**Background**

A purchasing body for municipal utilities is tendering for robots for its meter workshops. Water, gas and electricity meters travel in trays between test benches, and staff now carry the trays and load every bench by hand. The workshops need a mobile manipulator: a self-driving floor vehicle with a cabinet, a tray deck, a six-axis collaborative arm and a gripper. It works among people.

**Goals**

- Carry four trays, each with room for 200 × 220 mm, and 500 N on the deck.
- Carry 10 kg at the tool flange, with the load's centre up to 150 mm beyond the flange.
- Place that load with its centre 1,000 mm from the arm's upright axis, on any side.
- Grip meters of 2 kg, up to 180 mm wide, and hold them if power fails.
- Drive at 1 m/s and run five hours on a charge.
- Stop within 800 mm when a person is detected in its path.

**Constraints**

- Volume: 100 a year under a framework contract.
- Body at most 620 mm wide and 1,150 mm long. It must turn round on the spot within 1,300 mm.
- Deck at most 600 mm above the floor.
- Mass at most 280 kg without load, for the goods lifts.
- Indoor concrete floors with sills of 5 mm.
- Arm protected to IP54. No cable may hang outside between its moving links.
- Tool flange to ISO 9409-1-50-4-M6, so that the workshops' own tools fit.
- Safety to ISO 3691-4 and ISO 10218.
- The utilities' technicians must be able to change the battery or a wheel drive with hand tools, leaving the arm in place.
- Delivered price at most €60,000.

The maker is a medium-sized automation builder with machining, sheet-metal, welding, electronics and assembly shops. Outside suppliers offer castings, forgings, extrusions, mouldings, rubber parts, printed parts, gears, springs, heat treatment and coating.

**Design reasoning**

## What the brief loads

Using estimated link masses, 10 kg held 1,000 mm out puts (14.3 × 0.28 + 5.3 × 0.8 + 5.2 × 1.0 + 3.7 × 1.0 + 10 × 1.0) × 9.81 = 266 N m on the shoulder. With the load's centre at 1,300 mm, the same sum gives about 325 N m, and with the tool stretched out as well about 340 N m. The vehicle is narrow, so tipping matters as much as arm strength.

## Design decisions

**1. Turning in the aisle.** Two driven wheels stand at mid-length, and the body is 610 × 1,000 mm. It turns within a circle of 1,156 mm. With the axle 75 mm from one end, the far corners would sweep 2 × √(925² + 305²) = 1,948 mm, which is too much.

**2. Six wheels on an uneven floor.** Each drive wheel shares a rocker with a rear caster. The pivot lies 135 mm behind the axle and the caster 425 mm, so the wheel takes (425 − 135) / 425 = 68% of the rocker's load. The front casters share a bridge that swings on a lengthwise pin. Fixed front casters would make four supports, and the floor would then decide the wheels' grip. The bridge swings 1.5° each way, which allows 496 × tan 1.5° = 13 mm between its casters. Its 25 mm pin runs in a 44 mm bush; an estimated 1,880 N gives 1.7 MPa on average.

**3. Keeping the arm from tipping the vehicle.** The arm stands on the cabinet, 199 mm ahead of the middle. At the cabinet's centre it would be 158 mm further forward, adding 38 kg × 9.81 × 0.158 = 59 N m of forward moment. Its foot overhangs the cabinet's back, so four 40 mm tubes carry it down to a 12 mm base plate.

On a body 550 mm wide, I estimate that a rocker would lift at 336 N m in the worst direction, at 257 kg laden. At 610 mm, wheels and casters stand 30 mm further out on each side. The line from the bridge's pin to the rocker's load, over which the vehicle tips, then lies about 10% further from the centre of mass, and the vehicle weighs 10 kg more. A rocker lifts at about 336 × 1.10 × 267 / 257 = 384 N m. Ballast for 1.5 times the 325 N m would still bring the vehicle to 267 × 488 / 384 = 339 kg, far over the limit. Instead, the controller holds the arm's moment to 280 N m beside the vehicle.

**4. Joints in three sizes.** One large size throughout would save variety. But its bought drive parts weigh 4.6 kg against 1.0 kg for the small size. Three of them at the wrist would add 3 × 3.6 × 9.81 × 1.2 = 127 N m to the shoulder, beyond its rating.

| Axis | Needed, N m | Motor through gear, rated / peak | Gear, repeated | Output bearing, tilting |
|---|---|---|---|---|
| J1 | 50, by controller limit | 360 / 450 | 459 | 520 |
| J2 | about 340 | 360 / 450 | 459 | 520 |
| J3 | about 163 | 165 / 210 | 217 | 240 |
| J4 to J6 | about 40 | 51 / 55 | 70 | 75 |

The large motor gives 0.15 N m/A × 25 A × 120 × 0.8 = 360 N m. The arm's full 340 N m tilts J1's bearing, which bears 520; the shoulder brake's 507 N m leaves it too little room without the softer stop described below. The cast upper arm is 114 mm across at its waist with a 5 mm wall: 340,000 / (π × 54.5² × 5) = 7 MPa.

**5. Cables through turning joints.** A hollow shaft runs through every motor and gear, with a clear bore of 21, 16 or 11 mm. The leads lie in it as a loose helix of two turns. A full turn of the joint adds or removes one, so nothing pulls tight. A keyed plug at each joint lets the arm come apart there.

**6. Holding a meter without power.** A lead screw moves a yoke, which rocks two cranks; parallel links carry the fingers. The screw rises 2 / (π × 7) = 0.09, just under greased bronze's friction of about 0.1. The jaws open to 203 mm. At 800 N of thrust each jaw gets 400 × 28 / 102 = 110 N, or about 100 N after friction. With rubber at 0.5, that holds 100 N against a meter's 20 N.

**7. A body that carries no arm load.** A welded tube frame takes arm, deck and battery, and a 1.5 mm steel body is lowered over it. A 3 mm gap allows for welding errors where the two meet. A moulded body would need large tools paid off over 100 vehicles a year, which the price does not allow. The 5 mm aluminium deck spans 500 mm between rails. For 500 N spread over a 400 mm strip, less the 70 mm finger hole at its middle, the stress is 500 × 500 / 8 / 1,375 = 23 MPa.

**8. Seeing people and stopping.** A safety scanner looks out of a slot at each end. The drives brake at 1.2 m/s²; from 1.2 m/s that takes 1.2² / 2.4 = 0.6 m. The emergency button removes drive torque, brake supply and the 48 V supply of drives and arm in hardware.

**9. Energy.** A 48 V, 50 Ah pack holds 2,400 Wh, or 480 W on average for five hours.

**Bought parts:** motors, reducers, bearings, brakes, encoders, wheel gearmotors, casters, battery, scanners, camera, computers and switchgear.

## Making

- **Frame, rockers and caster bridge:** laser-cut S235 plate and sawn tube, welded. The tubes' threads are made through a jig after welding, so distortion does not move them.
- **Body:** laser-cut DC01 sheet, rolled or folded, then welded and coated.
- **Joint housings, upper arm, forearm:** sand-cast A356, then machined. A large housing milled from solid would start as a 179 × 158 × 185 mm block of 14 kg. Die-casting tools would serve only 100 to 300 castings a year per size.
- **Joint flanges, motor cases and shafts:** turned, with bearing seats finished in one holding where they must align.
- **Joint caps:** moulded PC-ABS, 600 a year in three sizes.
- **Gripper:** halves, links and carriers milled; flat fingers laser cut.
- **Deck and trays:** laser-cut aluminium. **Elbow cover and finger cup:** printed nylon.

## Assembly and service

1. Weld and coat the frame. Fit rockers, drives, caster bridge and casters.
2. Fit wheel drivers, scanners, battery shelf and electrical plate.
3. Lower the body over the frame, screw its ribs to the base plate's edge, and cover the screws with the kick strips.
4. Slide in the battery from the rear; fit deck, covers and operator panel.
5. Build each joint's drive as a cartridge and screw it into its housing.
6. Bolt down the arm's foot and join the links outward. Join the leads' plugs, pin and screw each seam, then cover it with a rubber ring.
7. Fit gripper and camera; calibrate and test the stops.

For a battery change, the deck and upper rear cover come off and the pack slides out. For a wheel drive, the shelf comes out too, and the drive lifts from its slotted rocker with the wheel on.

## Check against the brief

- **Trays:** met, 259 × 254 mm each for 200 × 220. **Deck load:** met, 23 MPa, at most threefold at the finger hole's edge, against a yield of 160 MPa.
- **10 kg at the flange:** not shown. With arm and tool stretched out level, J2 needs about 340 of its 360 N m and J3 about 163 of 165, while their gears may average only 281 and 140 N m over a cycle. The links must be weighed and the cycle worked out; J3 may need a larger motor.
- **10 kg at 1,000 mm on any side:** 266 N m against the 280 N m limit, on a level floor only; to be reckoned again with weighed links, then tested.
- **Gripper:** opening met, 203 mm for 180. Holding without power isn't shown: the screw must be tried under vibration, and the servo given a brake if it creeps.
- **Speed:** met, 1.2 m/s for 1. **Five hours:** to be tested.
- **Stop within 800 mm:** 600 mm of braking leaves 200 mm for response; to be tested.
- **Size:** met, about 612 × 1,012 mm over sockets and door handle, for 620 × 1,150. **Turning:** met, 1,156 mm for 1,300, with the arm folded in over the vehicle. **Deck height:** met, 540 mm for 600.
- **Mass:** the planned figure is 225 kg, but I estimate nearer 257 kg. That is only 8% under the 280 kg limit, without the side scanners, so it stays open: the parts' masses must be added up, then the vehicle weighed.
- **5 mm sills:** with the arm over the deck, two front casters at an estimated 298 N need 2 × 298 × 0.63 = 375 N, but the rear pair, at an estimated 833 N with a full deck, needs 833 × 0.63 = 525 N; the drives give 2 × 23 / 0.075 = 613 N. To be tested.
- **IP54:** to be tested. **Safety standards:** missed, until the shoulder stops more softly, scanners watch both sides, and the scan plane, now over slot floors at 190 mm, lies low enough to catch a 200 mm cylinder on the floor.
- **Cables between links:** met, all in the hollow shafts. **Tool flange:** met, four M6 on 50 mm. **Service with the arm in place:** met, though the 28 kg pack takes two people.
- **Price:** not costed; suppliers' quotes and shop hours must be added up before release. Sand castings, folded sheet and joints that share boards and layout serve it.

Weak spots:

- If the shoulder brake closes on a falling load, it gives an estimated 507 N m. A body 550 mm wide would meet that with only 526 N m of righting moment. The 30 mm on each side add 257 × 9.81 × 0.03 = 76 N m, which makes 602 N m. Lowering beside the vehicle is also held to 0.25 m/s. That is still too little: the shoulder's stop must be softened until its blow stays under two thirds of the righting moment, 401 N m. How strong the brake may be, and how gradually it may close when power fails, has to be worked out and tried, for it must still hold the stretched arm's 340 N m.
- With the loaded arm sideways, the wheels of a 550 mm body would resist an estimated 49 N m of twist, less than the 50 N m that J1 may ask elsewhere. The wider body adds to that, by an amount to be tried on the first vehicle. The controller therefore holds J1 to 32 N m in that pose, two thirds of the 49 N m, which makes its swings slower.
- The slots limit each scanner to about 197°, which leaves an unseen wedge along each side. Turning on the spot needs its own risk assessment. Safety scanners must also watch both sides and stop the turn when someone stands there, which adds to the price. Their fields, and their places beside wheels and frame, have to be worked out from that assessment.

The model that follows does not yet have the softer shoulder stop, the side scanners or the lower scan plane, and I will not release it without them.

design.py (build123d, millimetres) builds the pieces and their assembly, and ends with product, the parts list, where each made piece names the folder of its shop programs. Its other words: bodies: what moves as one, the first standing still; joins: how the copies of a body hold; joints: a tree, each at 0 in the pose drawn; stops: copies that meet at the end of a range; loops: pins that close a linkage; couples: gears, screws, belts and cables; rolls: how it runs on the floor; cables: drawn only; order: each copy with the way it comes from, and how far; show: about six seconds of the product at work; along: threaded on before the wire is fixed; carries: the load of its use; yearly: how many are made in a year; spec: the ratings, loads, sizes and flows of such a product; drives: what moves each axis; tools: tool points with their payload. Part 1 of 6:

FILE: design.py
"""Mobile manipulator: a two-wheel-drive vehicle with a cabinet and a tray deck, a six-axis collaborative arm and a linkage gripper."""
import math
from functools import cache

from build123d import *


class Sizes:
    """A named set of sizes."""

    def __init__(self, **sizes):
        self.__dict__.update(sizes)


def sin(degrees):
    return math.sin(math.radians(degrees))


def cos(degrees):
    return math.cos(math.radians(degrees))


def tan(degrees):
    return math.tan(math.radians(degrees))


def polar(r, count, start=0):
    return [(r * cos(start + 360 * k / count), r * sin(start + 360 * k / count)) for k in range(count)]


def grid(xs, ys):
    return [(x, y) for y in ys for x in xs]


def both(v):
    return (-v, v)


# ---------------------------------------------------------------- Sizes: threads
PITCH = {3: 0.5, 4: 0.7, 5: 0.8, 6: 1, 8: 1.25}
CLEAR = {3: 3.4, 4: 4.5, 5: 5.5, 6: 6.6, 8: 9}
TAP_DRILL = {3: 2.5, 4: 3.3, 5: 4.2, 6: 5, 8: 6.8}
CAP_HEAD = {3: 5.5, 4: 7, 5: 8.5, 6: 10, 8: 13}
BUTTON_HEAD = {3: 5.7, 4: 7.6, 5: 9.5, 6: 10.5, 8: 14}
HEX_KEY = {3: 2, 4: 2.5, 5: 3, 6: 4, 8: 5}
CLINCH = {4: (5.4, 7.9, 2), 5: (6.4, 8.7, 2), 6: (8.7, 11, 4)}  # hole, body, height
SUNK_HEAD = 2.24  # x the thread, ISO 10642
LEAD = 0.5  # lead-in chamfers
SLIP, EASY = 0.02, 0.06  # on the radius: play of a pilot and of a link's spigot
SNUG, TIGHT, HARD = 0.008, 0.015, 0.022  # on the radius: interference of a bearing, of a thin tube or bush, and of a hub that drives

# ---------------------------------------------------------------- Sizes: body (front is -y)
WIDTH, LENGTH, CORNER, REAR_CORNER, SKIN = 610, 1000, 50, 20, 1.5
SKIRT_Z, DECK_Z, ROOF_Z = 35, 540, 810
CABINET_Y, RIDGE_Y, SLOPE = -215, -312, 27.5
SLOT_Y, SLOT_Z, SLOT_TOP, SLOT_T, SLOT_WALL_Z = 403, 190, 245, 2, 168
SLOT_SCREWS, SLOT_SCREW_Z = (-180, -60, 60, 180), 177
WELD_PLAY = 3  # what a weldment may be off: the gap wherever the welded body meets what the welded frame carries
SCANNER_Y, SCANNER_WINDOW, SCANNER_HEAD = 448, (90, 58), (25, 50)  # the head's radius and height
SCANNER_CASE, SCANNER_SCREWS, SCANNER_THREAD = (80, 80, 45), grid(both(28), (-10,)), 9  # a safety scanner is 80 x 80 x 95; its case lies under the slot's floor
SCANNER_Z = SLOT_Z - SLOT_T - WELD_PLAY - SCANNER_CASE[2]
LENS_L, LENS_H, LENS_DEPTH, LENS_THREAD, LAMP = 89, 20, 24, 10, (26, 10, 6)
LENS_Z = SLOT_Z - SLOT_T - LENS_H - 0.3
LENS_SCREWS = [(-13, 10 - LENS_L), (10 - LENS_L, -13)]  # from the body's corner
DOOR, DOOR_Z, DOOR_GAP, DOOR_FOLD, DOOR_VENT = 400, 480, 1.5, 15, (125, 4)
HINGE_ZS, HINGE_L, KNUCKLE = (380, 580), 52, 7
LATCH_X, LATCH_Z, LATCH_PLAY, CAM_T = -156, 505, 0.6, 3
CAM_WASHER = (4.3, 12, 1)  # it covers the cam's square hole
SERVICE, SERVICE_Z, COVER_GAP, BACKING_T = (352, 115), 107.5, 1, 4
SERVICE_SCREWS = grid((-146, 0, 146), both(49.5))
REAR_OPENING, REAR_SCREW_X = 360, 170
REAR_LOW_ZS, REAR_HIGH_ZS = (60, 150), (270, 390, 510)
FAN, FAN_HOLES, FAN_XS, FAN_Z = 80, grid(both(35.75), both(35.75)), both(90), 460
OVAL, OVAL_Y, OVAL_Z, PORT_ZS, PORT_STUDS = (50, 154), -370, 612, (-50, 0, 50), both(88)
CHARGER, CHARGER_Y, CHARGER_Z = (66, 26), 217, 97
CONTACT, CONTACT_XS = (10, 16), (-22.5, -7.5, 7.5, 22.5)  # two to a pole
WALL_RIB_W, WALL_RIB_H, WALL_RIB_T, WALL_RIB_YS = 30, 10, 2, (-165, 165, 269)  # on each side of the wheel and of the charging block
TONGUE_W, TONGUE_SLOT, TONGUE_WASHER, GUARD_H, GUARD_T = 20, 9, (5.3, 15, 2), 60, 3  # a rib's lower end, and the strip behind the skirt at the wheel
PANEL, PANEL_T, PANEL_S, PANEL_SCREWS = (490, 188), 3, 106, grid((-228, 0, 228), both(82))
SWITCH_HOLE, SWITCH_Y, BUTTON_XS, STOP_X, GRILLE_X = 22.4, -12, (-170, -90, -10), 70, 170
GRILLE_R, GRILLE_PITCH, GRILLE_HOLE, SPEAKER_STUDS = 47, 11, 4.5, both(56)
ARM_Y, FOOT_R = -199, 105
PEDESTAL_R, PEDESTAL_ANGLES, SEAT_T = FOOT_R + SKIN, (15, 65, 115, 165), 6
GROMMET_AT, GROMMET_HOLE = (250, -240), 22
ANTENNA_AT = (-190, 740)  # on the cabinet's back
DECK_T, LEDGE_T, LEDGE_YS = 5, 3, (-205, 395)
GUIDE_L, GUIDE_W, GUIDE_H, GUIDE_X, GUIDE_SCREWS = 170, 20, 10, 125, both(45)  # the crosswise guides stand a little inward of the trays' middles, clear of the wrist
NEST_X, NEST_YS, TRAY_T = 280, (-70, 205, 480), 2
NEST_MIDDLES = [(a + b) / 2 for a, b in zip(NEST_YS, NEST_YS[1:])]
CUP_AT, CUP_D, CUP_DEPTH, CUP_WALL, CUP_RIM = (0, NEST_YS[1]), 70, 16, 2, 8  # a finger gets under all four trays where their corners meet

# ---------------------------------------------------------------- Sizes: chassis and running gear
BASE_Z, BASE_T, BASE_INSET, STRIP_T = 20, 12, 4, 2
BASE_TOP = BASE_Z + BASE_T
BAY_Y, BAY_X, GEAR_BAY_Y, GEAR_BAY_X = 123, 244, 60, 150
AIR_INLET, AIR_INLET_Y = (190, 100), 185  # the fans draw air through the floor, over the wheel drivers
STRIP_SCREWS, STRIP_END_SCREWS, STRIP_SCREW_Z, STRIP_THREAD = (-198, -76, 76, 198), both(136), 26, 10
TUBE, TUBE_WALL, TAPPED_WALL = 40, 3, 5
FRAME_X, POST_YS, RAIL_YS = 270, (-240, 280), (-260, 398)  # the walls' ribs pass outside the frame as the body is lowered
FRAME_TOP = DECK_Z - DECK_T - LEDGE_T
COLUMNS = grid(both(90), (-280,)) + grid(both(50), (-150,))
ARM_PLATE_T, SHELF_Z, SHELF_T, BRACE_Y = 15, 243, 3, -110
ARM_PLATE_Z = ROOF_Z - SEAT_T - ARM_PLATE_T
SHELF_SCREWS, SHELF_W, SHELF_YS = grid(both(183), (BRACE_Y, POST_YS[1])), 400, (BRACE_Y - TUBE / 2 + 1, SLOT_Y - 7)  # it runs up to the sill of the rear opening, 1 below it
BATTERY, BATTERY_FOOT, BATTERY_Y, BATTERY_SCREWS = (280, 410, 170), (330, 330), 88, grid(both(155), both(150))
RUNNER_T, RUNNER_PLAY, RUNNER_FLARE, RUNNER_STOP = 4, 0.3, (14, 80), 20  # the battery's guides
WHEEL_R, WHEEL_W, WHEEL_X, RIM_R, AXLE_D, KEY = 75, 40, 274, 60, 20, 6
ROCKER_X, ROCKER_T, PIVOT_Y, ROCK, ROCKER_FOOT, PAD_Y = 230, 12, 135, 3, 65, 350  # the wheel takes 68% of its rocker's load; the caster's pad begins at PAD_Y
GEAR_PILOT, GEAR_PILOT_L, GEAR_FLANGE, GEAR_SCREWS, GEAR_SLOT = 60, 3, (90, 8), grid(both(37), both(37)), 26
PIVOT_D, BUSH_D, BUSH_L, BUSH_OUT, SHAFT_THREAD = 25, 36, 44, 12, 18
STAND_T, STAND_EAR, STAND_SCREWS = 25, 15, both(38)
CASTER_X, CASTER_Y, CASTER_H, CASTER_R, TRAIL, CASTER_WELL = 248, 425, 92, 32.5, 15, 110  # as far out as they can swivel inside the skirt
CASTER_SCREWS, STUB_X, BRIDGE_W = grid(both(30), both(30)), 135, 90
SWING, SWING_Y, SWING_Z, SWING_PLAY = 1.5, -413, 62, 0.5  # the front casters' bridge swings so far each way on a lengthwise pin; the play is at each end of its bush
CHEEK_T, CHEEK_X, CHEEK_TIP, CHEEK_FOOT, CHEEK_BORE = 6, 105, 12, (36, 21), PIVOT_D + 0.03  # the foot is the lower edge's half length, and its depth under the pin
BRIDGE_STAND_T, BRIDGE_STAND_TOP, BRIDGE_STAND_SCREWS, BRIDGE_STAND_PINS, STAND_PIN_HOLE = 30, 25, both(55), both(39), 6.1
BRIDGE_PIN_L, BRIDGE_PIN_LEAD, KEEPER, KEEPER_SCREWS, KEEPER_FLAT, KEEPER_PLAY = 70, 1, (30, 42, 6), grid((0,), both(12)), 8.5, 0.25  # the flat is the floor of the pin's slot
BRACKET_T, BRACKET_W, BRACKET_Y, BRACKET_SCREWS = 3, 116, 478, grid(both(48), (458,))
BOARD_Y, BOARD_T, BOARD_SIZE, BOARD_Z = -303, 3, (410, 440), 460  # the electrical plate
BOARD_SCREWS, DIN_Y, DIN_SCREWS = grid(both(90), both(208)), 140, both(192)
COMPUTER_XS, COMPUTER_Y = (-130, 0, 130), -95
COMPUTER, DRIVER, RESISTOR = (116, 180, 55), (76, 118, 36), (40, 150, 20)
DRIVER_ATS, RESISTOR_AT = grid(both(50), (320,)), (165, -185)
EAR = 8  # from a unit's case to its fixing screw

# ---------------------------------------------------------------- Sizes: arm
UPPER_ARM, FOREARM, FOOT_H, FLANGE_L = 607, 568, 86, 43
POSE = (183, -114.6, 227.2, 115.5, -92, -90)  # each link against the one before
GAP, BAND_T, SINK, GASKET_T, GASKET_GAP = 1, 1, 0.3, 3, 2
BAND_GRIP, BAND_PLAY = 0.5, 0.15  # how far a seam ring is stretched on the radius, and its play at each edge
CAP_DISC, CAP_DISC_T, CAP_RECESS, SPRUE_HOLE = 66, 0.8, 1, 4
# r, belly, crown: the barrel's radius at mouth, branch and top; h: mouth to branch; reach: axis to the branch's end; lip: the cap's seam.
LARGE = Sizes(name="Large", r=76, belly=79, crown=69, edge=10, length=195, h=90, reach=100, band=14, flare=86, lip=149, slant=27,
              wall=5, stock=2.5, seat=69, spigot=65, recess=50, link=(5, 20, 12), bolt=(6, 35, 8), bolt_r=62.5, out=(8, 20, 8), out_r=42, pilot=21,
              gear=32, ratio=120, tilt=520, race=52, ring=57, bearing_z=20, spline=12, gear_z=54, cup=41, plate=6, ledge_t=12,
              case_r=55, stator_r=50, magnet_r=31, case_z=121, brake_h=19, brake_r=42, brake_bolt_r=36, head_r=31, lead_hole=8,
              shaft=35, nose=32, bearing=(6807, 35, 47, 7), wave=(0.6, 135), tube=28, bore=22, tube_bearing=(6705, 25, 32, 4), plug_h=20,
              watts=1000, hold=4, rated=360, peak=450, speed=120, bus=4, phases=7, grams=(880, 740, 420, 160, 310, 1150, 330, 500, 80))
MEDIUM = Sizes(name="Medium", r=61, belly=63, crown=54, edge=9, length=160, h=68, reach=79, band=12, flare=65, lip=121, slant=27,
               wall=4.5, stock=2, seat=53.5, spigot=50, recess=38, link=(4, 16, 10), bolt=(5, 30, 8), bolt_r=48, out=(6, 16, 8), out_r=30, pilot=17.5,
               gear=25, ratio=120, tilt=240, race=37, ring=43, bearing_z=17, spline=10, gear_z=42, cup=31.5, plate=5, ledge_t=11,
               case_r=41.5, stator_r=38, magnet_r=24, case_z=94, brake_h=14, brake_r=33, brake_bolt_r=29, head_r=25, lead_hole=6,
               shaft=30, nose=28, bearing=(6806, 30, 42, 7), wave=(0.5, 110), tube=22, bore=17, tube_bearing=(6704, 20, 27, 4), plug_h=16,
               watts=650, hold=2, rated=165, peak=210, speed=180, bus=4, phases=5, grams=(440, 265, 205, 80, 150, 480, 120, 250, 45))
SMALL = Sizes(name="Small", r=46, belly=48, crown=44, edge=7, length=157, h=64, reach=60, band=9.5, flare=54, lip=122, slant=22,
              wall=4, stock=2, seat=39.5, spigot=36.5, recess=27, link=(3, 16, 8), bolt=(4, 25, 6), bolt_r=35.5, out=(5, 14, 6), out_r=19.5, pilot=13.5,
              gear=17, ratio=100, tilt=75, race=25, ring=31, bearing_z=14, spline=8, gear_z=34, cup=22, plate=4, ledge_t=10,
              case_r=31, stator_r=27, magnet_r=16, case_z=85, brake_h=14, brake_r=24, brake_bolt_r=20.5, head_r=24, lead_hole=4,
              shaft=20, nose=19, bearing=(6804, 20, 32, 7), wave=(0.3, 60), tube=16, bore=12, tube_bearing=(6702, 15, 21, 4), plug_h=11,
              watts=200, hold=0.8, rated=51, peak=55, speed=180, bus=2.2, phases=3, grams=(200, 85, 145, 40, 55, 240, 55, 135, 20))
DISC_Z, PILOT_Z, BEARING_W, SEAL_W, MOUTH_SEAL_Z, CASE_FLOOR, CORD = 6, 10, 7, 4, 2, 11, 2
WAVE_H, WAVE_SQUEEZE, WAVE_W, WAVES = 2, 0.8, 3, 4  # the gap of the rotor's preload spring, and how much taller that stands when free
PLUG_SEAT, SLEEVE_T, LINER_T, LINER_GRIP = 6, 0.4, 0.5, 0.15  # the depth of a seam plug in its tube, the wall of the bush round a motor's leads, and wall and oversize of the tube's liner
LAY, LEAD_PITCH, BIGHT_ANGLE, RELEASE_PLUG = 2, 3.3, -85, (29, 41)  # the leads' turns in a hollow shaft, their spacing, how far their slack lies round the motor, and radius and angle of the release plugs
RING_H, RING_W, RING_GAP, TRACK_H = 5, 4.5, 0.5, 3  # the two encoders' rings
POST_R, STANDOFF, PCB, PCB_R, PCB_BORE, PAD_T, CABLE_PLATE_T, CAP_WALL = 28, 10, 1.6, 37, 28, 0.5, 2, 2.5
POSTS, TIER, BRAKE_GRIP, CASE_THREAD, HUB_L = polar(POST_R, 3, 60), STANDOFF + PCB, 11, 6, 10
COVER_ROOM, COVER_FLOOR, COVER_WALL, COVER_PILOT, COVER_SINK, COVER_THREAD, HEAD_RECESS, WINDOW = 13, 6, 6.5, 2, (6, 5), 7, 1, 20  # the rear cover
LEAD_ANGLE, BRAKE_ANGLE, SENSOR_ANGLE, ENCODER_ANGLES, LINK_ANGLE, ONWARD_ANGLE = 180, 200, 215, (160, 140), 280, 100  # where the cables reach the boards
LOBE_R, LOBE_SPAN, LOBE_ANGLES = 51, 57, (112, 248)  # the power board's lobes for its bus capacitors
HEAD_ANGLE = 102  # the read heads' screws stand well aside of the terminals' reliefs, under the insulating pad
TERMINAL_R, TERMINAL_ANGLES, RELIEF = 29.5, {"+48V": 41, "GND": 319, "U": 79, "V": 199, "W": 161}, (12, 2)  # the power board's screw terminals, and the room for their pins
TERMINALS = {net: (TERMINAL_R * cos(a), TERMINAL_R * sin(a)) for net, a in TERMINAL_ANGLES.items()}
CAP_RIBS, RIB_T, RIB_W, RIB_DROP, RIB_PLAY = (20, 110, 250, 340), 1.5, 3, 6, 0.5  # they locate a cap in its housing
SEAM_PIN, CASE_PIN, TIE_SINK, PRESSED = (4, 16), (3, 10), 3.3, 0.02  # dowels that clock the seams and the cartridges, and their interference
for size in (LARGE, MEDIUM, SMALL):
    size.ledge, size.throat = size.gear_z + 2 * size.plate, size.case_r + 1  # where the cartridge bears in the housing, and the bore that it passes
    size.wave_z = size.gear_z + SEAL_W + 1
    size.front_z, size.rear_z = size.wave_z + WAVE_H, size.case_z - BEARING_W  # the rotor's two bearings
    size.stator_zs = (size.front_z + BEARING_W + 1, size.case_z - CASE_FLOOR - 1)
    size.brake_z = size.case_z + size.brake_h
    size.track_z = size.brake_z + PCB + RING_GAP  # the incremental ring
    size.roof_z, size.cover_z = size.brake_z + COVER_ROOM, size.brake_z + COVER_ROOM + COVER_FLOOR  # the two faces of the cover's floor
    size.head_z = size.roof_z + HEAD_RECESS  # the back of the absolute head, and the tube's bearing
    size.power_z = size.cover_z + PAD_T
    size.well_z = size.power_z + 2 * TIER + CABLE_PLATE_T  # the cap stands on the cable plate
    size.skirt = (size.brake_r + 0.5, size.brake_r + 0.5 + COVER_WALL)
    size.cover_r = max(PCB_R, size.skirt[1] + 1)
    size.bolts = polar(size.bolt_r, size.bolt[2], 180 / size.bolt[2])
    size.ties, size.dowel = polar(size.bolt_r, 2), polar(size.bolt_r, 1, 360 / size.bolt[2])
    size.outs = polar(size.out_r, size.out[2], 180 / size.out[2])
    size.brake_bolts, size.cover_bolts, size.head_bolts = polar(size.brake_bolt_r, 3), polar(sum(size.skirt) / 2, 3), polar(size.head_r - 3, 2, HEAD_ANGLE)
    size.lead_at = polar(size.skirt[0] + size.lead_hole / 2 + 0.25, 1, LEAD_ANGLE)
    size.tie_l = math.floor(size.spline + 2 * size.plate - TIE_SINK)
    size.cover_l = size.cover_z - COVER_SINK[1] - size.case_z + COVER_PILOT + CASE_THREAD - 1
FOOT_RIM, FOOT_BOLTS, FOOT_PINS, FOOT_SEAT, FOOT_POCKET = 6, polar(85, 4, 45), polar(90, 2, 90), 14, 24
FOOT_NECK, FOOT_FLARE, FOOT_PIN_HOLE = (LARGE.r, FOOT_H - LARGE.band - 6), 80, (6.1, 8)  # the flare is the hollow between rim and neck
PLUG_X, PLUG_Z, PLUG_SCREWS, PLUG_BORE, BOSS_R, BOSS_FACE_R, BOSS_L, SOCKET_L = 76, 32, both(17), 18, 29, 24, 20, 20
UPPER_L = UPPER_ARM - LARGE.reach - MEDIUM.reach
UPPER_ROWS = [(LARGE.r, 0), (70.5, 60), (62, 165), (57, 285), (58, 370), (MEDIUM.r, UPPER_L)]  # radius, station
FORE_COLLAR, FORE_BACK, FORE_R, FORE_COVER, FORE_ROOT = 56, -46, 62.5, 12, 100
FORE_L = FOREARM - SMALL.reach
FORE_ROWS = [(43, FORE_ROOT), (40.5, 185), (39, 290), (41.5, 410), (45, 480), (SMALL.r + 0.5, FORE_L)]
FORE_SCREWS, FORE_MOUTH, FORE_SEAL_R = polar(52, 3, 60), 44, 47
ISO_BOLTS, ISO_PIN, ISO_R, ISO_RECESS = polar(25, 4, 45), (0, 25), 31.5, (31.5, 6.2)  # ISO 9409-1-50-4-M6
ISO_DEPTH, FLANGE_FLOOR, TOOL_SOCKET_Z, TOOL_SOCKET_ANGLES = 9, 15, -19, both(14)

# ---------------------------------------------------------------- Sizes: gripper (z out of the flange, y up)
PALM_X, PALM_Y, PALM_L, COUPLING_T, COUPLING_Y, COUPLING_SCREWS = 52, 34, 104, 12, 30, both(38)
COUPLING_PILOT, COUPLING_SINK, COUPLING_THREAD, LEAD_NOTCH = 5, (11, 7), 14, (15, 8)
SEAT_PLAY = 0.03  # a side: play of the coupling between the halves, and of a shoe in the yoke
OUTER_PIVOT, INNER_PIVOT, LINK_L, LINK_H, CRANK_H, PIN_D, BUSH_OD = (44, 53), (18, 95), 102, 30, 10, 6, 8
LINK_W, LINK_EYES, PIN_SEAT = 13, grid((0,), (0, LINK_L)), PIN_D - PRESSED
LINK_HOLES, LINK_HOLE, LINK_BORE_Z, LINK_BORE = grid(both(8), (78,)), 6, 35, 9  # across the inner links
# The crank stands nearly square to its link. Its pin carries two rollers, which run in a straight slot of the yoke, so that a jaw's force hardly changes with the opening
OPEN, SHUT, CRANK_R, CRANK_W, CRANK_LAG, YOKE_X, YOKE_T, PLAY = 70, -6, 28, 11, 8, 37, 18, 0.2
ROLLER_D, ROLLER_L, CRANK_PIN = 9, 10, (-CRANK_R * cos(CRANK_LAG), -CRANK_R * sin(CRANK_LAG))
STROKE = round(CRANK_R * (sin(OPEN - CRANK_LAG) - sin(SHUT - CRANK_LAG)), 1)
YOKE_Z, YOKE_PIN_X = OUTER_PIVOT[1] + CRANK_R * sin(OPEN - CRANK_LAG), OUTER_PIVOT[0] - CRANK_R * cos(OPEN - CRANK_LAG)
SERVO_Z, SERVO, SERVO_H, NOSE_Z, NUT_D, SCREW_LEAD = YOKE_Z - STROKE - YOKE_T / 2, (88, 52), 25, YOKE_Z + YOKE_T / 2, 14, 2  # the servo lies across the palm
SHOE_W, SHOE_H, SHOE_L, SHOE_SEAT, SHOE_SINK, SHOE_PLAY = 8, 8, 28, 3, (6, 4), 0.04  # the yoke's two guide shoes
SHOE_Y, SHOE_SEAT_W, SERVO_SCREW, SERVO_THREAD = LINK_H / 2 - SHOE_SEAT, SHOE_W + 2 * SEAT_PLAY, (21, 24), 7
KNUCKLE_PIN = (INNER_PIVOT[0] - OUTER_PIVOT[0], INNER_PIVOT[1] - OUTER_PIVOT[1])
CARRIER_H, FINGER_X, FINGER_Z, FINGER_T, FINGER_L, FINGER_H = 40, -23.3, 54, 6, 142, 42
CARRIER_END, FORK_Z = FINGER_Z + 17, KNUCKLE_PIN[1] + LINK_W / 2 + 0.5
FINGER_SCREWS, FINGER_SLOTS = grid((10,), both(10)), ((31, 26), (76, 48))  # a slot's middle and length
PAD = (20, 24, 15)  # the pads meet before the yoke reaches its stop, which leaves travel to take up the play and to spring the fingers
TOUCH = math.degrees(math.asin((PAD[2] - FINGER_X - OUTER_PIVOT[0]) / LINK_L))  # the links' angle when the pads meet
FREE_STROKE = round(CRANK_R * (sin(OPEN - CRANK_LAG) - sin(TOUCH - CRANK_LAG)), 1)
CAMERA, CAMERA_Z, CAMERA_SCREWS, MOUNT_T, MOUNT_X, STYLUS_Z = (58, 60, 60), 40, both(18), 10, 56, 66
BEZEL, BEZEL_SCREWS, LIGHT_CORNER = 12, grid(both(24), both(25)), 11


# ---------------------------------------------------------------- Ways of building
def outline(points, plane=Plane.XY):
    """A sketch through corners (u, v); a third number rounds that corner."""
    with BuildSketch(plane) as sketch:
        Polygon(*[p[:2] for p in points], align=None)
        for u, v, r in (p for p in points if len(p) > 2):
            fillet(sketch.vertices().sort_by_distance((u, v, 0))[0], r)
    return sketch.sketch


def chamfered(points):
    """The corners (r, z) of a half section; a third number breaks that corner."""
    out = []
    for before, p, after in zip(points[-1:] + points, points, points[1:] + points):
        ways = [(q, p[2] / math.dist(p[:2], q[:2])) for q in (before, after)] if len(p) > 2 else [(p, 0)]
        out += [(p[0] + (q[0] - p[0]) * f, p[1] + (q[1] - p[1]) * f) for q, f in ways]
    return out


def turned(points, mode=Mode.ADD):
    """Revolves a half section about z."""
    revolve(outline(chamfered(points), Plane.XZ), Axis.Z, mode=mode)


def ring(inner, outer, z0, z1, mode=Mode.ADD):
    turned([(inner, z0), (outer, z0), (outer, z1), (inner, z1)], mode)


def block(x, y, z, mode=Mode.ADD):
    """A box between the limits x, y and z."""
    with Locations(tuple(sum(v) / 2 for v in (x, y, z))):
        Box(*(abs(v[1] - v[0]) for v in (x, y, z)), mode=mode)


def folded(line, t, r, plane):
    """The section of a sheet that is bent along its middle line, with inside radius r."""
    ways = [(Vector(b) - Vector(a)).normalized() for a, b in zip(line, line[1:])]
    sides = []
    for side in (1, -1):
        sides.append([])
        for p, a, b in zip(line, ways[:1] + ways, ways + ways[-1:]):
            q = Vector(p) + Vector(-a.Y - b.Y, a.X + b.X) * (side * t / 2 / (1 + a.dot(b)))
            turn = a.cross(b).Z * side
            sides[-1].append((q.X, q.Y) if abs(turn) < 1e-6 else (q.X, q.Y, r if turn > 0 else r + t))
    return outline(sides[1] + sides[0][::-1], plane)


def holes(points, d, plane=Plane.XY, depth=None):
    """Holes into the plane, or right through."""
    with Locations(plane), Locations(*points):
        Hole(d / 2, depth)


@cache
def drilled(d, depth):
    """The room that a twist drill leaves below z = 0."""
    with BuildPart() as room:
        turned([(0, 0), (0, -depth - d / 2 / tan(59)), (d / 2, -depth), (d / 2, 0)])
    return room.part


def tapped(points, d, depth, plane):
    """Blind threads, drilled two pitches deeper."""
    with Locations(plane), Locations(*points):
        Hole(d / 2, depth)
        add(drilled(TAP_DRILL[d], depth + 2 * PITCH[d]), mode=Mode.SUBTRACT)


def below(z):
    """The plane at z, seen from underneath."""
    return Plane((0, 0, z), (1, 0, 0), (0, 0, -1))


# ---------------------------------------------------------------- Standard parts
def socket(d, top, depth):
    with BuildSketch(Plane.XY.offset(top)) as key:
        RegularPolygon(HEX_KEY[d] / 2, 6, major_radius=False)
    extrude(key.sketch, -depth, mode=Mode.SUBTRACT)


@cache
def make_cap_screw(d, length):
    with BuildPart() as screw:
        turned([(0, -length), (d / 2, -length, d / 10), (d / 2, 0), (CAP_HEAD[d] / 2, 0), (CAP_HEAD[d] / 2, d, d / 12), (0, d)])
        socket(d, d, 0.55 * d)
    return screw.part


@cache
def make_button_screw(d, length):
    r, h = BUTTON_HEAD[d] / 2, 0.55 * d
    with BuildPart() as screw:
        turned([(0, -length), (d / 2, -length, d / 10), (d / 2, 0), (r, 0), (r, 0.2 * h), (0.8 * r, 0.65 * h), (0.45 * r, h), (0, h)])
        socket(d, h, 0.6 * h)
    return screw.part


@cache
def make_sunk_screw(d, length):
    r = SUNK_HEAD * d / 2
    with BuildPart() as screw:
        turned([(0, -length), (d / 2, -length, d / 10), (d / 2, d / 2 - r), (r, 0), (0, 0)])
        socket(d, 0, 0.44 * d)
    return screw.part


@cache
def make_set_screw(d, length):
    with BuildPart() as screw:
        turned([(0, -length), (d / 2, -length, d / 10), (d / 2, 0), (0, 0)])
        with BuildSketch():
            RegularPolygon(d / 4, 6, major_radius=False)
        extrude(amount=-0.39 * length, mode=Mode.SUBTRACT)
    return screw.part


@cache
def make_nut(d, flats, height):
    with BuildPart() as nut:
        with BuildSketch():
            RegularPolygon(flats / 2, 6, major_radius=False)
            Circle(d / 2, mode=Mode.SUBTRACT)
        extrude(amount=height)
    return nut.part


@cache
def make_ring(inner, outer, height):
    """Washers, bushes and other plain rings."""
    with BuildPart() as part:
        ring(inner / 2, outer / 2, 0, height)
    return part.part


@cache
def make_pin(d, length):
    with BuildPart() as pin:
        turned([(0, 0), (d / 2, 0, d / 10), (d / 2, length, d / 10), (0, length)])
    return pin.part


@cache
def make_stud():
    with BuildPart() as stud:
        turned([(0, 0), (1.5, 0), (1.5, 10, 0.35), (0, 10)])
    return stud.part


@cache
def make_clinch_nut(d):
    hole, body, height = CLINCH[d]
    with BuildPart() as nut:
        turned([(d / 2, -0.9), (hole / 2, -0.9), (hole / 2, 0), (body / 2, 0), (body / 2, height), (d / 2, height)])
    return nut.part


@cache
def make_standoff():
    with BuildPart() as post:
        with BuildSketch():
            RegularPolygon(2.5, 6, major_radius=False)
        extrude(amount=STANDOFF)
        ring(0, 1.5, -6, 0)
        holes([(0, 0)], 3, Plane.XY.offset(STANDOFF), 7)
    return post.part


# ---------------------------------------------------------------- Arm: skins
def branch(s):
    """The end of a housing's branch; z points out of it."""
    return Pos(s.reach, 0, s.h) * Rot(0, 90, 0)


def cap_seam(s):
    return Plane((0, 0, s.lip), (cos(s.slant), 0, sin(s.slant)), (-sin(s.slant), 0, cos(s.slant)))


def radius_at(s, z):
    stations = (0, s.h, s.length)
    return sum(r * math.prod((z - b) / (a - b) for b in stations if b != a) for a, r in zip(stations, (s.r, s.belly, s.crown)))


@cache
def barrel(s, wall=0):
    """Housing and cap as one bellied body, or the room inside a wall."""
    with BuildPart() as body:
        with BuildSketch(Plane.XZ) as half:
            with BuildLine():
                ThreePointArc((s.r - wall, 0), (s.belly - wall, s.h), (s.crown - wall, s.length - wall))
                Polyline((s.crown - wall, s.length - wall), (0, s.length - wall), (0, 0), (s.r - wall, 0))
            make_face()
            fillet(half.vertices().group_by(Axis.Y)[-1].sort_by(Axis.X)[-1], s.edge - wall)
        revolve()
    return body.part


def saddle(radius, h, r, x, flare, wrap):
    """A branch along x that flows from a circle r at x into a barrel about z: flare along the barrel, wrap degrees round it."""
    turns = [15 * k for k in range(24)]

    def loop(points):
        return Wire(Edge.make_spline(points, periodic=True, parameters=list(range(len(turns) + 1))))

    def point(a, t):
        z, out = h + flare * cos(a), Vector(cos(wrap * sin(a)), sin(wrap * sin(a)), 0)
        start, end = Vector(x, r * sin(a), h + r * cos(a)), out * (radius(z) - 1) + Vector(0, 0, z)
        chord = end - start
        pull = 0.38 * chord.length
        along = chord - out * chord.dot(out)
        lead, trail = start - Vector(pull, 0, 0), end - along * min(0.7, pull / along.length)
        return start * (1 - t) ** 3 + lead * 3 * t * (1 - t) ** 2 + trail * 3 * t * t * (1 - t) + end * t ** 3

    rows = [loop([point(a, k / 5) for a in turns]) for k in range(6)]
    root = loop([Vector(-5, r / 2 * sin(a), h + 0.8 * flare * cos(a)) for a in turns])
    return Solid(Shell([Face(rows[0]), *Shell.make_loft(rows).faces(), *Shell.make_loft([rows[-1], root], True).faces(), Face(root)]))


def waisted(rows, before=(), after=(), wall=0):
    """A smooth body about z through rows (radius, station), with straight steps before and after them."""
    curve = [(r - wall, z) for r, z in rows]
    ends = [curve[-1], *after, (0, [*curve, *after][-1][1]), (0, [*before, *curve][0][1]), *before, curve[0]]
    with BuildPart() as body:
        with BuildSketch(Plane.XZ):
            with BuildLine():
                Spline(*curve)
                Polyline(*ends)
            make_face()
        revolve()
    return body.part


# ---------------------------------------------------------------- Arm: the seam between two links (a collar ends at z = 0, and a spigot enters it)
def link_screws(s):
    count = s.link[2]
    return [Rot(0, 0, 360 * (k + 0.5) / count) * Pos(s.r - BAND_T - SINK, 0, -s.band / 2) * Rot(0, 90, 0) for k in range(count)]


def seam_pin(s):
    """The outer end of the radial dowel that lets a seam close one way only; z points out."""
    return Pos(s.r - BAND_T - 0.5, 0, -s.band / 2) * Rot(0, 90, 0)


def collar_holes(s, at):
    d, head, depth = CLEAR[s.link[0]] / 2, SUNK_HEAD * s.link[0] / 2, s.r - s.spigot
    with BuildPart(mode=Mode.PRIVATE) as sunk:
        turned([(0, -depth), (d, -depth), (d, d - head), (head + 2 * SINK, 2 * SINK), (0, 2 * SINK)])
    with Locations(*[at * screw for screw in link_screws(s)]):
        add(sunk.part, mode=Mode.SUBTRACT)
    holes([(0, 0)], SEAM_PIN[0] - PRESSED, Plane(at * seam_pin(s)).offset(1), depth + 1)


def spigot_holes(s, at):
    with Locations(*[at * screw for screw in link_screws(s)]):
        Hole(s.link[0] / 2, s.r - s.recess)
    holes([(0, 0)], SEAM_PIN[0] + 0.1, Plane(at * seam_pin(s)), s.r - s.recess)


def spigot_steps(s, z, way):
    """The steps of a link's spigot, from its shoulder at z."""
    r, end = s.spigot - EASY, z + way * (s.band - 1)
    return [(r, z), (r, end - way * LEAD), (r - LEAD, end)]


@cache
def make_seam_ring(s):
    """An endless rubber band, stretched over the collar and its screws."""
    with BuildPart() as band:
        ring(s.r - BAND_T - BAND_GRIP, s.r, BAND_PLAY - s.band, -BAND_PLAY)
    return band.part


# ---------------------------------------------------------------- Arm: housings, caps and links
@cache
def housing_skin(s):
    with BuildPart() as skin:
        add(barrel(s))
        add(saddle(lambda z: radius_at(s, z), s.h, s.r, s.reach - s.band, s.flare, 80))
    return skin.part


@cache
def housing_room(s, past=1):
    """The cored room: mouth, motor room and branch, parted by the ledge. It runs past the mouth and the branch."""
    mouth, throat, front, back = s.seat - s.stock, s.throat - s.stock, s.ledge - s.stock, s.ledge + s.ledge_t
    rows = [(radius_at(s, z), z) for z in (back + 5, (back + s.length) / 2, s.length + 5)]
    with BuildPart() as room:
        add(waisted(rows, [(mouth, -past), (mouth, back)], wall=s.wall))
        with Locations(branch(s) * Pos(0, 0, past)):
            Cylinder(s.spigot - s.stock - 1, s.reach + past, align=(Align.CENTER, Align.CENTER, Align.MAX))
        revolve(outline([(throat, front, 1), (s.seat + 4, front, 1), (s.seat + 4, back + 1), (throat, back, 1)], Plane.XZ), Axis.Z, mode=Mode.SUBTRACT)
    return room.part


@cache
def make_housing(s):
    with BuildPart() as housing:
        add(housing_skin(s))
        with Locations(branch(s)):
            Cylinder(s.r - BAND_T, s.band, align=(Align.CENTER, Align.CENTER, Align.MAX))
        split(bisect_by=cap_seam(s), keep=Keep.BOTTOM)
        add(housing_room(s), mode=Mode.SUBTRACT)
        turned([(0, 0), (s.seat + 1, 0), (s.seat, 1), (s.seat, s.ledge), (s.throat, s.ledge), (s.throat, s.ledge + s.ledge_t + 1), (0, s.ledge + s.ledge_t + 1)], Mode.SUBTRACT)
        holes(s.bolts, s.bolt[0], below(s.ledge), s.ledge_t + 2)
        holes(s.dowel, CASE_PIN[0] + 0.1, Plane.XY.offset(s.ledge + s.ledge_t + 2), s.ledge_t + 2)
        with Locations(branch(s)):
            add(bore_cut(s), mode=Mode.SUBTRACT)
        collar_holes(s, branch(s))
    return housing.part


@cache
def bore_cut(s):
    with BuildPart() as bore:
        turned([(0, -s.band), (s.spigot, -s.band), (s.spigot, -LEAD), (s.spigot + LEAD, 0), (0, 0)])
    return bore.part


def cap_room(s):
    """The hollow of a cap, round its three screw wells."""
    r, ceiling = CAP_DISC / 2 + 1, s.length - CAP_WALL - CAP_RECESS
    with BuildPart() as room:
        add(barrel(s, CAP_WALL))
        turned([(0, ceiling), (r, ceiling), (r + 2, ceiling + CAP_RECESS), (r + 2, s.length), (0, s.length)], Mode.SUBTRACT)
        with BuildSketch(Plane.XY.offset(s.well_z)):
            with Locations(*POSTS):
                Circle(4.6)
        extrude(amount=s.length - s.well_z, taper=-1, mode=Mode.SUBTRACT)
        fillet([e for e in room.edges().filter_by(GeomType.CIRCLE) if e.radius < 10 and abs(e.arc_center.Z - ceiling) < 0.01], 0.8)
    return room.part


@cache
def cap_ribs(s):
    """Ribs that reach down past the gasket and bear on the housing's wall, so that a knock on the cap doesn't go into its screws."""
    with BuildPart() as ribs:
        for angle in CAP_RIBS:
            rim = s.lip + (s.r - s.wall) * cos(angle) * tan(s.slant)
            r = radius_at(s, rim) - s.wall - RIB_PLAY
            for z, outer, t in ((rim - RIB_DROP, r, RIB_T), (rim + 2 * GASKET_GAP, s.belly, RIB_T - 0.3)):
                with BuildSketch(Plane.XY.offset(z)):
                    with PolarLocations((r - RIB_W + outer) / 2 + (RIB_T - t), 1, angle):
                        Rectangle(outer - r + RIB_W, t)
                extrude(amount=s.length - z, taper=-0.6)
        add(barrel(s, CAP_WALL / 2), mode=Mode.INTERSECT)
    return ribs.part


@cache
def make_cap(s):
    with BuildPart() as cap:
        add(barrel(s))
        add(cap_room(s), mode=Mode.SUBTRACT)
        split(bisect_by=cap_seam(s).offset(GASKET_GAP), keep=Keep.TOP)
        add(cap_ribs(s))
        with BuildSketch(Plane.XY.offset(s.well_z + CAP_WALL)):
            with Locations(*POSTS):
                Circle(3)
        extrude(amount=s.length - s.well_z, taper=-1, mode=Mode.SUBTRACT)
        top = Plane.XY.offset(s.length)
        holes(POSTS, CLEAR[3], top)
        holes([(0, 0)], CAP_DISC + 0.6, top, CAP_RECESS)
        holes([(0, 0)], SPRUE_HOLE, top)  # the sprue is drilled out, under the disc
    return cap.part


@cache
def make_cap_disc():
    """Self-adhesive; it hides the cap's screws."""
    with BuildPart() as disc:
        ring(0, CAP_DISC / 2, 0, CAP_DISC_T)
    return disc.part


@cache
def make_gasket(s):
    """Closed-cell foam under the cap's rim, squeezed by a third."""
    def rim(wall):
        return cap_seam(s).to_local_coords(barrel(s, wall).intersect(Face.make_rect(400, 400, cap_seam(s))).faces()[0])

    outer, inner = rim(0.7), rim(s.wall - 0.3)
    with BuildPart() as gasket:
        with BuildSketch():
            add(outer)
            add(inner, mode=Mode.SUBTRACT)
        extrude(amount=GASKET_T, dir=(0, 0, 1))
    return gasket.part


def foot_section():
    s, neck = LARGE, FOOT_H - LARGE.band
    return [(s.spigot + 7, 0, 1), (FOOT_R, 0, LEAD), (FOOT_R, FOOT_RIM), FOOT_NECK, (s.r, neck), (s.r - BAND_T, neck), (s.r - BAND_T, FOOT_H), (s.spigot, FOOT_H, LEAD), (s.spigot, 30)]


def foot_pockets():
    with BuildSketch(Plane.XY.offset(FOOT_SEAT)) as pockets:
        with PolarLocations(LARGE.r + 0.5 + FOOT_POCKET, 4, 45):
            SlotOverall(2 * FOOT_POCKET, FOOT_POCKET)
    return pockets.sketch


@cache
def make_foot():
    s, corners = LARGE, chamfered(foot_section())
    k = corners.index((FOOT_R, FOOT_RIM))
    with BuildPart() as foot:
        with BuildSketch(Plane.XZ):
            with BuildLine():
                Polyline(*corners[k + 1:], *corners[:k + 1])
                RadiusArc(corners[k], corners[k + 1], FOOT_FLARE)
            make_face()
        revolve()
        extrude(foot_pockets(), FOOT_H, mode=Mode.SUBTRACT)
        holes(FOOT_BOLTS, CLEAR[8])
        with Locations(below(0)), Locations(*FOOT_PINS):
            add(drilled(*FOOT_PIN_HOLE), mode=Mode.SUBTRACT)
        side = Plane.YZ.offset(PLUG_X).shift_origin((PLUG_X, 0, PLUG_Z))
        with BuildSketch(side):
            Circle(BOSS_R + 0.1)
        extrude(amount=FOOT_R, mode=Mode.SUBTRACT)
        holes([(0, 0)], PLUG_BORE, side, 20)
        holes([(y, 0) for y in PLUG_SCREWS], 3, side, 20)
        collar_holes(s, Pos(0, 0, FOOT_H))
    return foot.part


def socket_boss_section():
    return [(PLUG_BORE / 2, 0, LEAD), (BOSS_R, 0, LEAD), (BOSS_R, 3), (BOSS_FACE_R + 1, BOSS_L - 2), (BOSS_FACE_R, BOSS_L), (PLUG_BORE / 2, BOSS_L, LEAD)]


@cache
def make_socket_boss():
    """The round boss under the arm's socket. The foot is turned, so it is a piece of its own."""
    with BuildPart() as boss:
        turned(socket_boss_section())
        holes(grid(PLUG_SCREWS, (0,)), CLEAR[3])
    return boss.part


def upper_room(past=1):
    rows = [(UPPER_ROWS[0][0] - 3, 30), *UPPER_ROWS[2:-1], (UPPER_ROWS[-1][0] - 1, UPPER_L - 20)]
    return waisted(rows, [(LARGE.recess + 4, 1 - LARGE.band - past), (LARGE.recess + 4, 0)], [(MEDIUM.recess + 3, UPPER_L), (MEDIUM.recess + 3, UPPER_L + MEDIUM.band - 1 + past)], LARGE.wall)


@cache
def make_upper_arm():
    with BuildPart() as arm:
        add(waisted(UPPER_ROWS, spigot_steps(LARGE, 0, -1)[::-1], spigot_steps(MEDIUM, UPPER_L, 1)))
        add(upper_room(), mode=Mode.SUBTRACT)
        spigot_holes(LARGE, Location())
        spigot_holes(MEDIUM, Pos(0, 0, UPPER_L) * Rot(180, 0, 0))
    return arm.part


ALONG_X = Rot(0, 90, 0)


def forearm_skin(back, collar, end):
    """The elbow barrel about z and the waisted tube along x, with the given steps at the three ends."""
    neck = FORE_COLLAR - MEDIUM.band
    with BuildPart() as skin:
        add(waisted([(FORE_R - 0.5, FORE_BACK), (FORE_R + 0.5, 0), (MEDIUM.r, neck)], back, collar))
        add(saddle(lambda z: FORE_R - 0.5, 0, FORE_ROWS[0][0] - 0.2, FORE_ROOT, neck - 1, 65))
        add(ALONG_X * waisted(FORE_ROWS, after=end))
    return skin.part


def forearm_room(past=1):
    wall, bore = MEDIUM.wall, MEDIUM.spigot - MEDIUM.stock
    rows = [(FORE_ROWS[0][0], 0), *FORE_ROWS[:-2], (FORE_ROWS[-2][0], FORE_L - 20)]
    with BuildPart() as room:
        turned([(0, FORE_BACK - past), (FORE_MOUTH, FORE_BACK - past), (FORE_MOUTH, FORE_BACK + 8), (FORE_R - 5, FORE_BACK + 9, 3), (FORE_R - 5, FORE_COLLAR - 24), (bore, FORE_COLLAR - 14), (bore, FORE_COLLAR + past), (0, FORE_COLLAR + past)])
        add(ALONG_X * waisted([(r - wall - 3 * (x == 0), x) for r, x in rows], after=[(SMALL.recess + 2, FORE_L), (SMALL.recess + 2, FORE_L + SMALL.band - 1 + past)]))
    return room.part


@cache
def make_forearm():
    s, collar = MEDIUM, Pos(0, 0, FORE_COLLAR)
    with BuildPart() as arm:
        add(forearm_skin([], [(s.r - BAND_T, FORE_COLLAR - s.band), (s.r - BAND_T, FORE_COLLAR)], spigot_steps(SMALL, FORE_L, 1)))
        add(forearm_room(), mode=Mode.SUBTRACT)
        add(collar * bore_cut(s), mode=Mode.SUBTRACT)
        collar_holes(s, collar)
        spigot_holes(SMALL, Pos(FORE_L, 0, 0) * Rot(0, -90, 0))
        holes([(x, -y) for x, y in FORE_SCREWS], 3, below(FORE_BACK), 12)
    return arm.part


@cache
def make_elbow_cover():
    r = FORE_R - 0.5
    with BuildPart() as cover:
        revolve(outline([(0, FORE_COVER - 6), (FORE_MOUTH - 4, FORE_COVER - 6), (FORE_MOUTH, 0), (r, 0), (r - 2.5, FORE_COVER, 8), (FORE_MOUTH + 1, FORE_COVER), (FORE_MOUTH - 2, FORE_COVER - 3), (0, FORE_COVER - 3)], Plane.XZ), Axis.Z)
        with Locations(Plane.XY.offset(FORE_COVER)), Locations(*FORE_SCREWS):
            CounterBoreHole(CLEAR[3] / 2, 3.1, FORE_COVER - 5)
        ring(FORE_SEAL_R - 0.7 * CORD, FORE_SEAL_R + 0.7 * CORD, 0, 0.8 * CORD, Mode.SUBTRACT)  # the seal's groove
    return cover.part


@cache
def make_elbow_seal():
    with BuildPart() as seal:
        Torus(FORE_SEAL_R, CORD / 2)
    return seal.part


TOOL_SOCKET_SEATS = [Plane((SMALL.r * cos(a), SMALL.r * sin(a), TOOL_SOCKET_Z), z_dir=(cos(a), sin(a), 0)) for a in TOOL_SOCKET_ANGLES]

def tool_flange_section():
    s = SMALL
    return [(0, ISO_RECESS[1] - FLANGE_L), (ISO_RECESS[0] / 2, ISO_RECESS[1] - FLANGE_L), (ISO_RECESS[0] / 2, -FLANGE_L, LEAD), (ISO_R, -FLANGE_L, 1), (ISO_R, 6.5 - FLANGE_L), (s.r, 6.5 - FLANGE_L, 4),
            (s.r, -s.band), (s.r - BAND_T, -s.band), (s.r - BAND_T, 0), (s.spigot, 0, LEAD), (s.spigot, FLANGE_FLOOR - FLANGE_L), (0, FLANGE_FLOOR - FLANGE_L)]


@cache
def make_tool_flange():
    with BuildPart() as flange:
        turned(tool_flange_section())
        tapped(ISO_BOLTS, 6, ISO_DEPTH, below(-FLANGE_L))
        with Locations(below(-FLANGE_L)), Locations((ISO_PIN[0], -ISO_PIN[1])):
            add(drilled(PIN_D, ISO_DEPTH + 0.5), mode=Mode.SUBTRACT)
        for plane in TOOL_SOCKET_SEATS:
            holes([(0, 0)], 8, plane, 15)
        collar_holes(SMALL, Location())
    return flange.part


# ---------------------------------------------------------------- Arm: the drive cartridge (z from the housing's mouth)
def output_flange_section(s):
    """The mouth seal's lip runs on the land behind the rim."""
    bore, end, land = s.tube / 2 - 0.5, 1 - GAP - s.band, s.seat - SEAL_W
    return [(bore, -GAP, LEAD), (s.recess, -GAP), (s.recess, end, LEAD), (s.spigot - EASY, end, LEAD), (s.spigot - EASY, -GAP), (s.seat - 0.7, -GAP), (s.seat - 0.7, MOUTH_SEAL_Z - 0.5, 0.3),
            (land, MOUTH_SEAL_Z - 0.5), (land, DISC_Z, 1), (s.pilot - SLIP, DISC_Z), (s.pilot - SLIP, PILOT_Z, LEAD), (bore, PILOT_Z, 0.3)]


@cache
def make_output_flange(s):
    with BuildPart() as flange:
        turned(output_flange_section(s))
        holes(s.outs, CLEAR[s.out[0]])
        spigot_holes(s, Pos(0, 0, -GAP))
    return flange.part


@cache
def make_lip_seal(bore, outside):
    """Its lip points to -z."""
    r, rim = bore / 2, outside / 2
    with BuildPart() as seal:
        turned([(rim, 0), (rim, SEAL_W), (r + 0.5, SEAL_W), (r - 0.1, 1), (r + 1, 1), (r + 1.5, SEAL_W - 1), (rim - 1, SEAL_W - 1), (rim - 1, 0)])
    return seal.part


def seals(s):
    """Bore and outside of a joint's three lip seals. Two shut the grease in, outside the rotor shaft and at its nose; the third keeps dirt out of the mouth."""
    return {"shaft seal": (s.shaft, s.shaft + 2 * SEAL_W), "nose seal": (s.nose, 2 * s.pilot), "mouth seal": (2 * (s.seat - SEAL_W), 2 * s.seat)}


def output_tube_section(s):
    """The rear seat takes the absolute ring, with room to set its gap, and the bearing that centres it under its head."""
    step, end, pressed, seat = s.track_z + TRACK_H + 1, s.head_z + s.tube_bearing[3], s.tube / 2 - 0.5 + TIGHT, s.tube_bearing[1] / 2 + 0.005
    return [(s.bore / 2, PLUG_SEAT + 1 - GAP), (s.bore / 2 + 0.25, PLUG_SEAT + 0.5 - GAP), (s.bore / 2 + 0.25, -GAP, 0.3), (pressed, -GAP, 0.3), (pressed, PILOT_Z), (s.tube / 2, PILOT_Z), (s.tube / 2, step), (seat, step), (seat, end, 0.3), (s.bore / 2, end, LEAD)]


@cache
def make_output_tube(s):
    with BuildPart() as tube:
        turned(output_tube_section(s))
    return tube.part


def liner_length(s):
    """A PTFE sleeve lines the tube from the plug to its rear end, so that the leads slide without chafing."""
    return s.head_z + s.tube_bearing[3] - PLUG_SEAT


@cache
def make_seam_plug(s):
    """The socket is pressed into the tube's mouth, and holds the wires that twist behind it."""
    r, spigot = s.tube / 2 + 5, s.bore / 2 + 0.29
    with BuildPart() as plug:
        turned([(0, PLUG_SEAT), (spigot, PLUG_SEAT, LEAD), (spigot, 0), (r, 0), (r, -s.plug_h / 2), (r - 1, -s.plug_h / 2), (r - 1, -s.plug_h, 1), (0, -s.plug_h)])
        block((r - 2, r + 0.5), both(3), (2 - s.plug_h, -2))  # its key and latch
    return plug.part


@cache
def make_output_bearing_inner(s):
    mid = (DISC_Z + s.bearing_z) / 2 + 0.5
    with BuildPart() as inner:
        turned([(s.pilot, DISC_Z, 0.3), (s.race, DISC_Z), (s.race, mid - 2), (s.race + 2, mid), (s.race, mid + 2), (s.race, s.bearing_z), (s.pilot, s.bearing_z)])
        holes(s.outs, s.out[0])
    return inner.part


@cache
def make_output_bearing_outer(s):
    mid, r, top = (DISC_Z + s.bearing_z) / 2 + 0.5, s.race + 0.04, s.gear_z - s.spline
    with BuildPart() as outer:
        turned([(r, DISC_Z + 1), (s.ring, DISC_Z + 1, LEAD), (s.ring, top), (s.race + 1, top), (s.race + 1, s.bearing_z + 1), (r, s.bearing_z + 1), (r, mid + 2.02), (r + 2.02, mid), (r, mid - 2.02)])
    return outer.part


@cache
def make_circular_spline(s):
    with BuildPart() as spline:
        turned([(s.cup + 0.1, s.gear_z - s.spline), (s.seat - SLIP, s.gear_z - s.spline), (s.seat - SLIP, s.gear_z, LEAD), (s.cup + 0.1, s.gear_z)])
        holes(s.bolts, CLEAR[s.bolt[0]])
        with Locations(below(s.gear_z - s.spline)), Locations(*s.ties):
            CounterBoreHole(CLEAR[3] / 2, 3, TIE_SINK)
    return spline.part


@cache
def make_flexspline(s):
    z, bore = s.bearing_z, s.nose / 2 + 1.5
    with BuildPart() as cup:
        turned([(bore, z), (s.cup, z, LEAD), (s.cup, s.gear_z - 1), (s.cup - 1, s.gear_z - 1), (s.cup - 1, z + 1.5), (s.pilot + 6, z + 1.5), (s.pilot + 4, z + 4), (bore, z + 4)])
    return cup.part


@cache
def make_wave_generator(s):
    z0, z1, bore = s.gear_z - s.spline, s.gear_z - 1, s.shaft / 2 - 0.5
    with BuildPart() as cam:
        turned([(bore, z0), (s.cup - 1.1, z0, LEAD), (s.cup - 1.1, z1, LEAD), (bore, z1)])
        ring(s.cup - 6, s.cup - 3, z1 - 1.5, z1, Mode.SUBTRACT)  # its thin ball bearing
    return cam.part


def front_flange_section(s):
    """The front bearing floats in it, against the wave spring."""
    z, seat, end = s.gear_z, s.bearing[2] / 2 + SNUG, s.front_z + BEARING_W
    return [(s.shaft / 2 + SEAL_W, z, 0.3), (s.seat - SLIP, z), (s.seat - SLIP, z + s.plate, LEAD), (s.stator_r - SLIP, z + s.plate), (s.stator_r - SLIP, z + s.plate + 2, LEAD), (seat + 3, z + s.plate + 2),
            (seat + 3, end), (seat, end, LEAD), (seat, s.wave_z), (s.shaft / 2 + 2.5, s.wave_z), (s.shaft / 2 + 2.5, z + SEAL_W), (s.shaft / 2 + SEAL_W, z + SEAL_W)]


@cache
def make_front_flange(s):
    with BuildPart() as flange:
        turned(front_flange_section(s))
        holes(s.bolts, CLEAR[s.bolt[0]])
        holes(s.ties, CLEAR[3])
    return flange.part


def motor_case_section(s):
    """The rear bearing locates the rotor: the brake clamps its outer ring on the shoulder. The boss round it pilots the rear cover."""
    z, seat, floor, pilot, rim = s.gear_z + s.plate, s.bearing[2] / 2 + SNUG, s.case_z - CASE_FLOOR, s.skirt[0] - EASY, s.case_z - COVER_PILOT
    return [(s.stator_r, z, LEAD), (s.seat - SLIP, z), (s.seat - SLIP, s.ledge, LEAD), (s.case_r, s.ledge), (s.case_r, rim, LEAD), (pilot, rim), (pilot, s.case_z, LEAD), (seat, s.case_z, 0.3),
            (seat, s.rear_z), (seat - 2.5, s.rear_z), (seat - 2.5, floor, LEAD), (s.stator_r - 1.5, floor), (s.stator_r - 1.5, s.stator_zs[1]), (s.stator_r, s.stator_zs[1])]


def lead_depth(s):
    """From the case's rim to the stator's end. The motor's leads leave along the axis, beside the brake, and so pass the housing's ledge freely."""
    return s.case_z - COVER_PILOT - s.stator_zs[1]


@cache
def make_motor_case(s):
    rim = Plane.XY.offset(s.case_z - COVER_PILOT)
    with BuildPart() as case:
        turned(motor_case_section(s))
        holes(s.bolts, CLEAR[s.bolt[0]])
        holes(s.ties, 3)
        holes(s.dowel, CASE_PIN[0] - PRESSED)
        tapped(s.brake_bolts, 3, CASE_THREAD, Plane.XY.offset(s.case_z))
        tapped(s.cover_bolts, 3, CASE_THREAD, rim)
        with Locations(rim), Locations(*s.lead_at):
            add(drilled(s.lead_hole, lead_depth(s)), mode=Mode.SUBTRACT)
    return case.part


@cache
def make_stator(s):
    (z0, z1), bore = s.stator_zs, s.magnet_r + 0.5
    with BuildPart() as stator:
        turned([(bore, z0), (s.stator_r - 0.03, z0, 1), (s.stator_r - 0.03, z1), (bore, z1)])
        with BuildSketch(Plane.XY.offset(z0)):  # the gaps between its 18 coils
            with PolarLocations((bore + s.stator_r - 3) / 2 - 0.5, 18):
                Rectangle(s.stator_r - 2 - bore, 1.5)
        extrude(amount=z1 - z0, mode=Mode.SUBTRACT)
    return stator.part


@cache
def make_rotor(s):
    with BuildPart() as rotor:
        ring(s.shaft / 2 + 1.53, s.magnet_r, s.stator_zs[0] + 2, s.stator_zs[1] - 2)
    return rotor.part
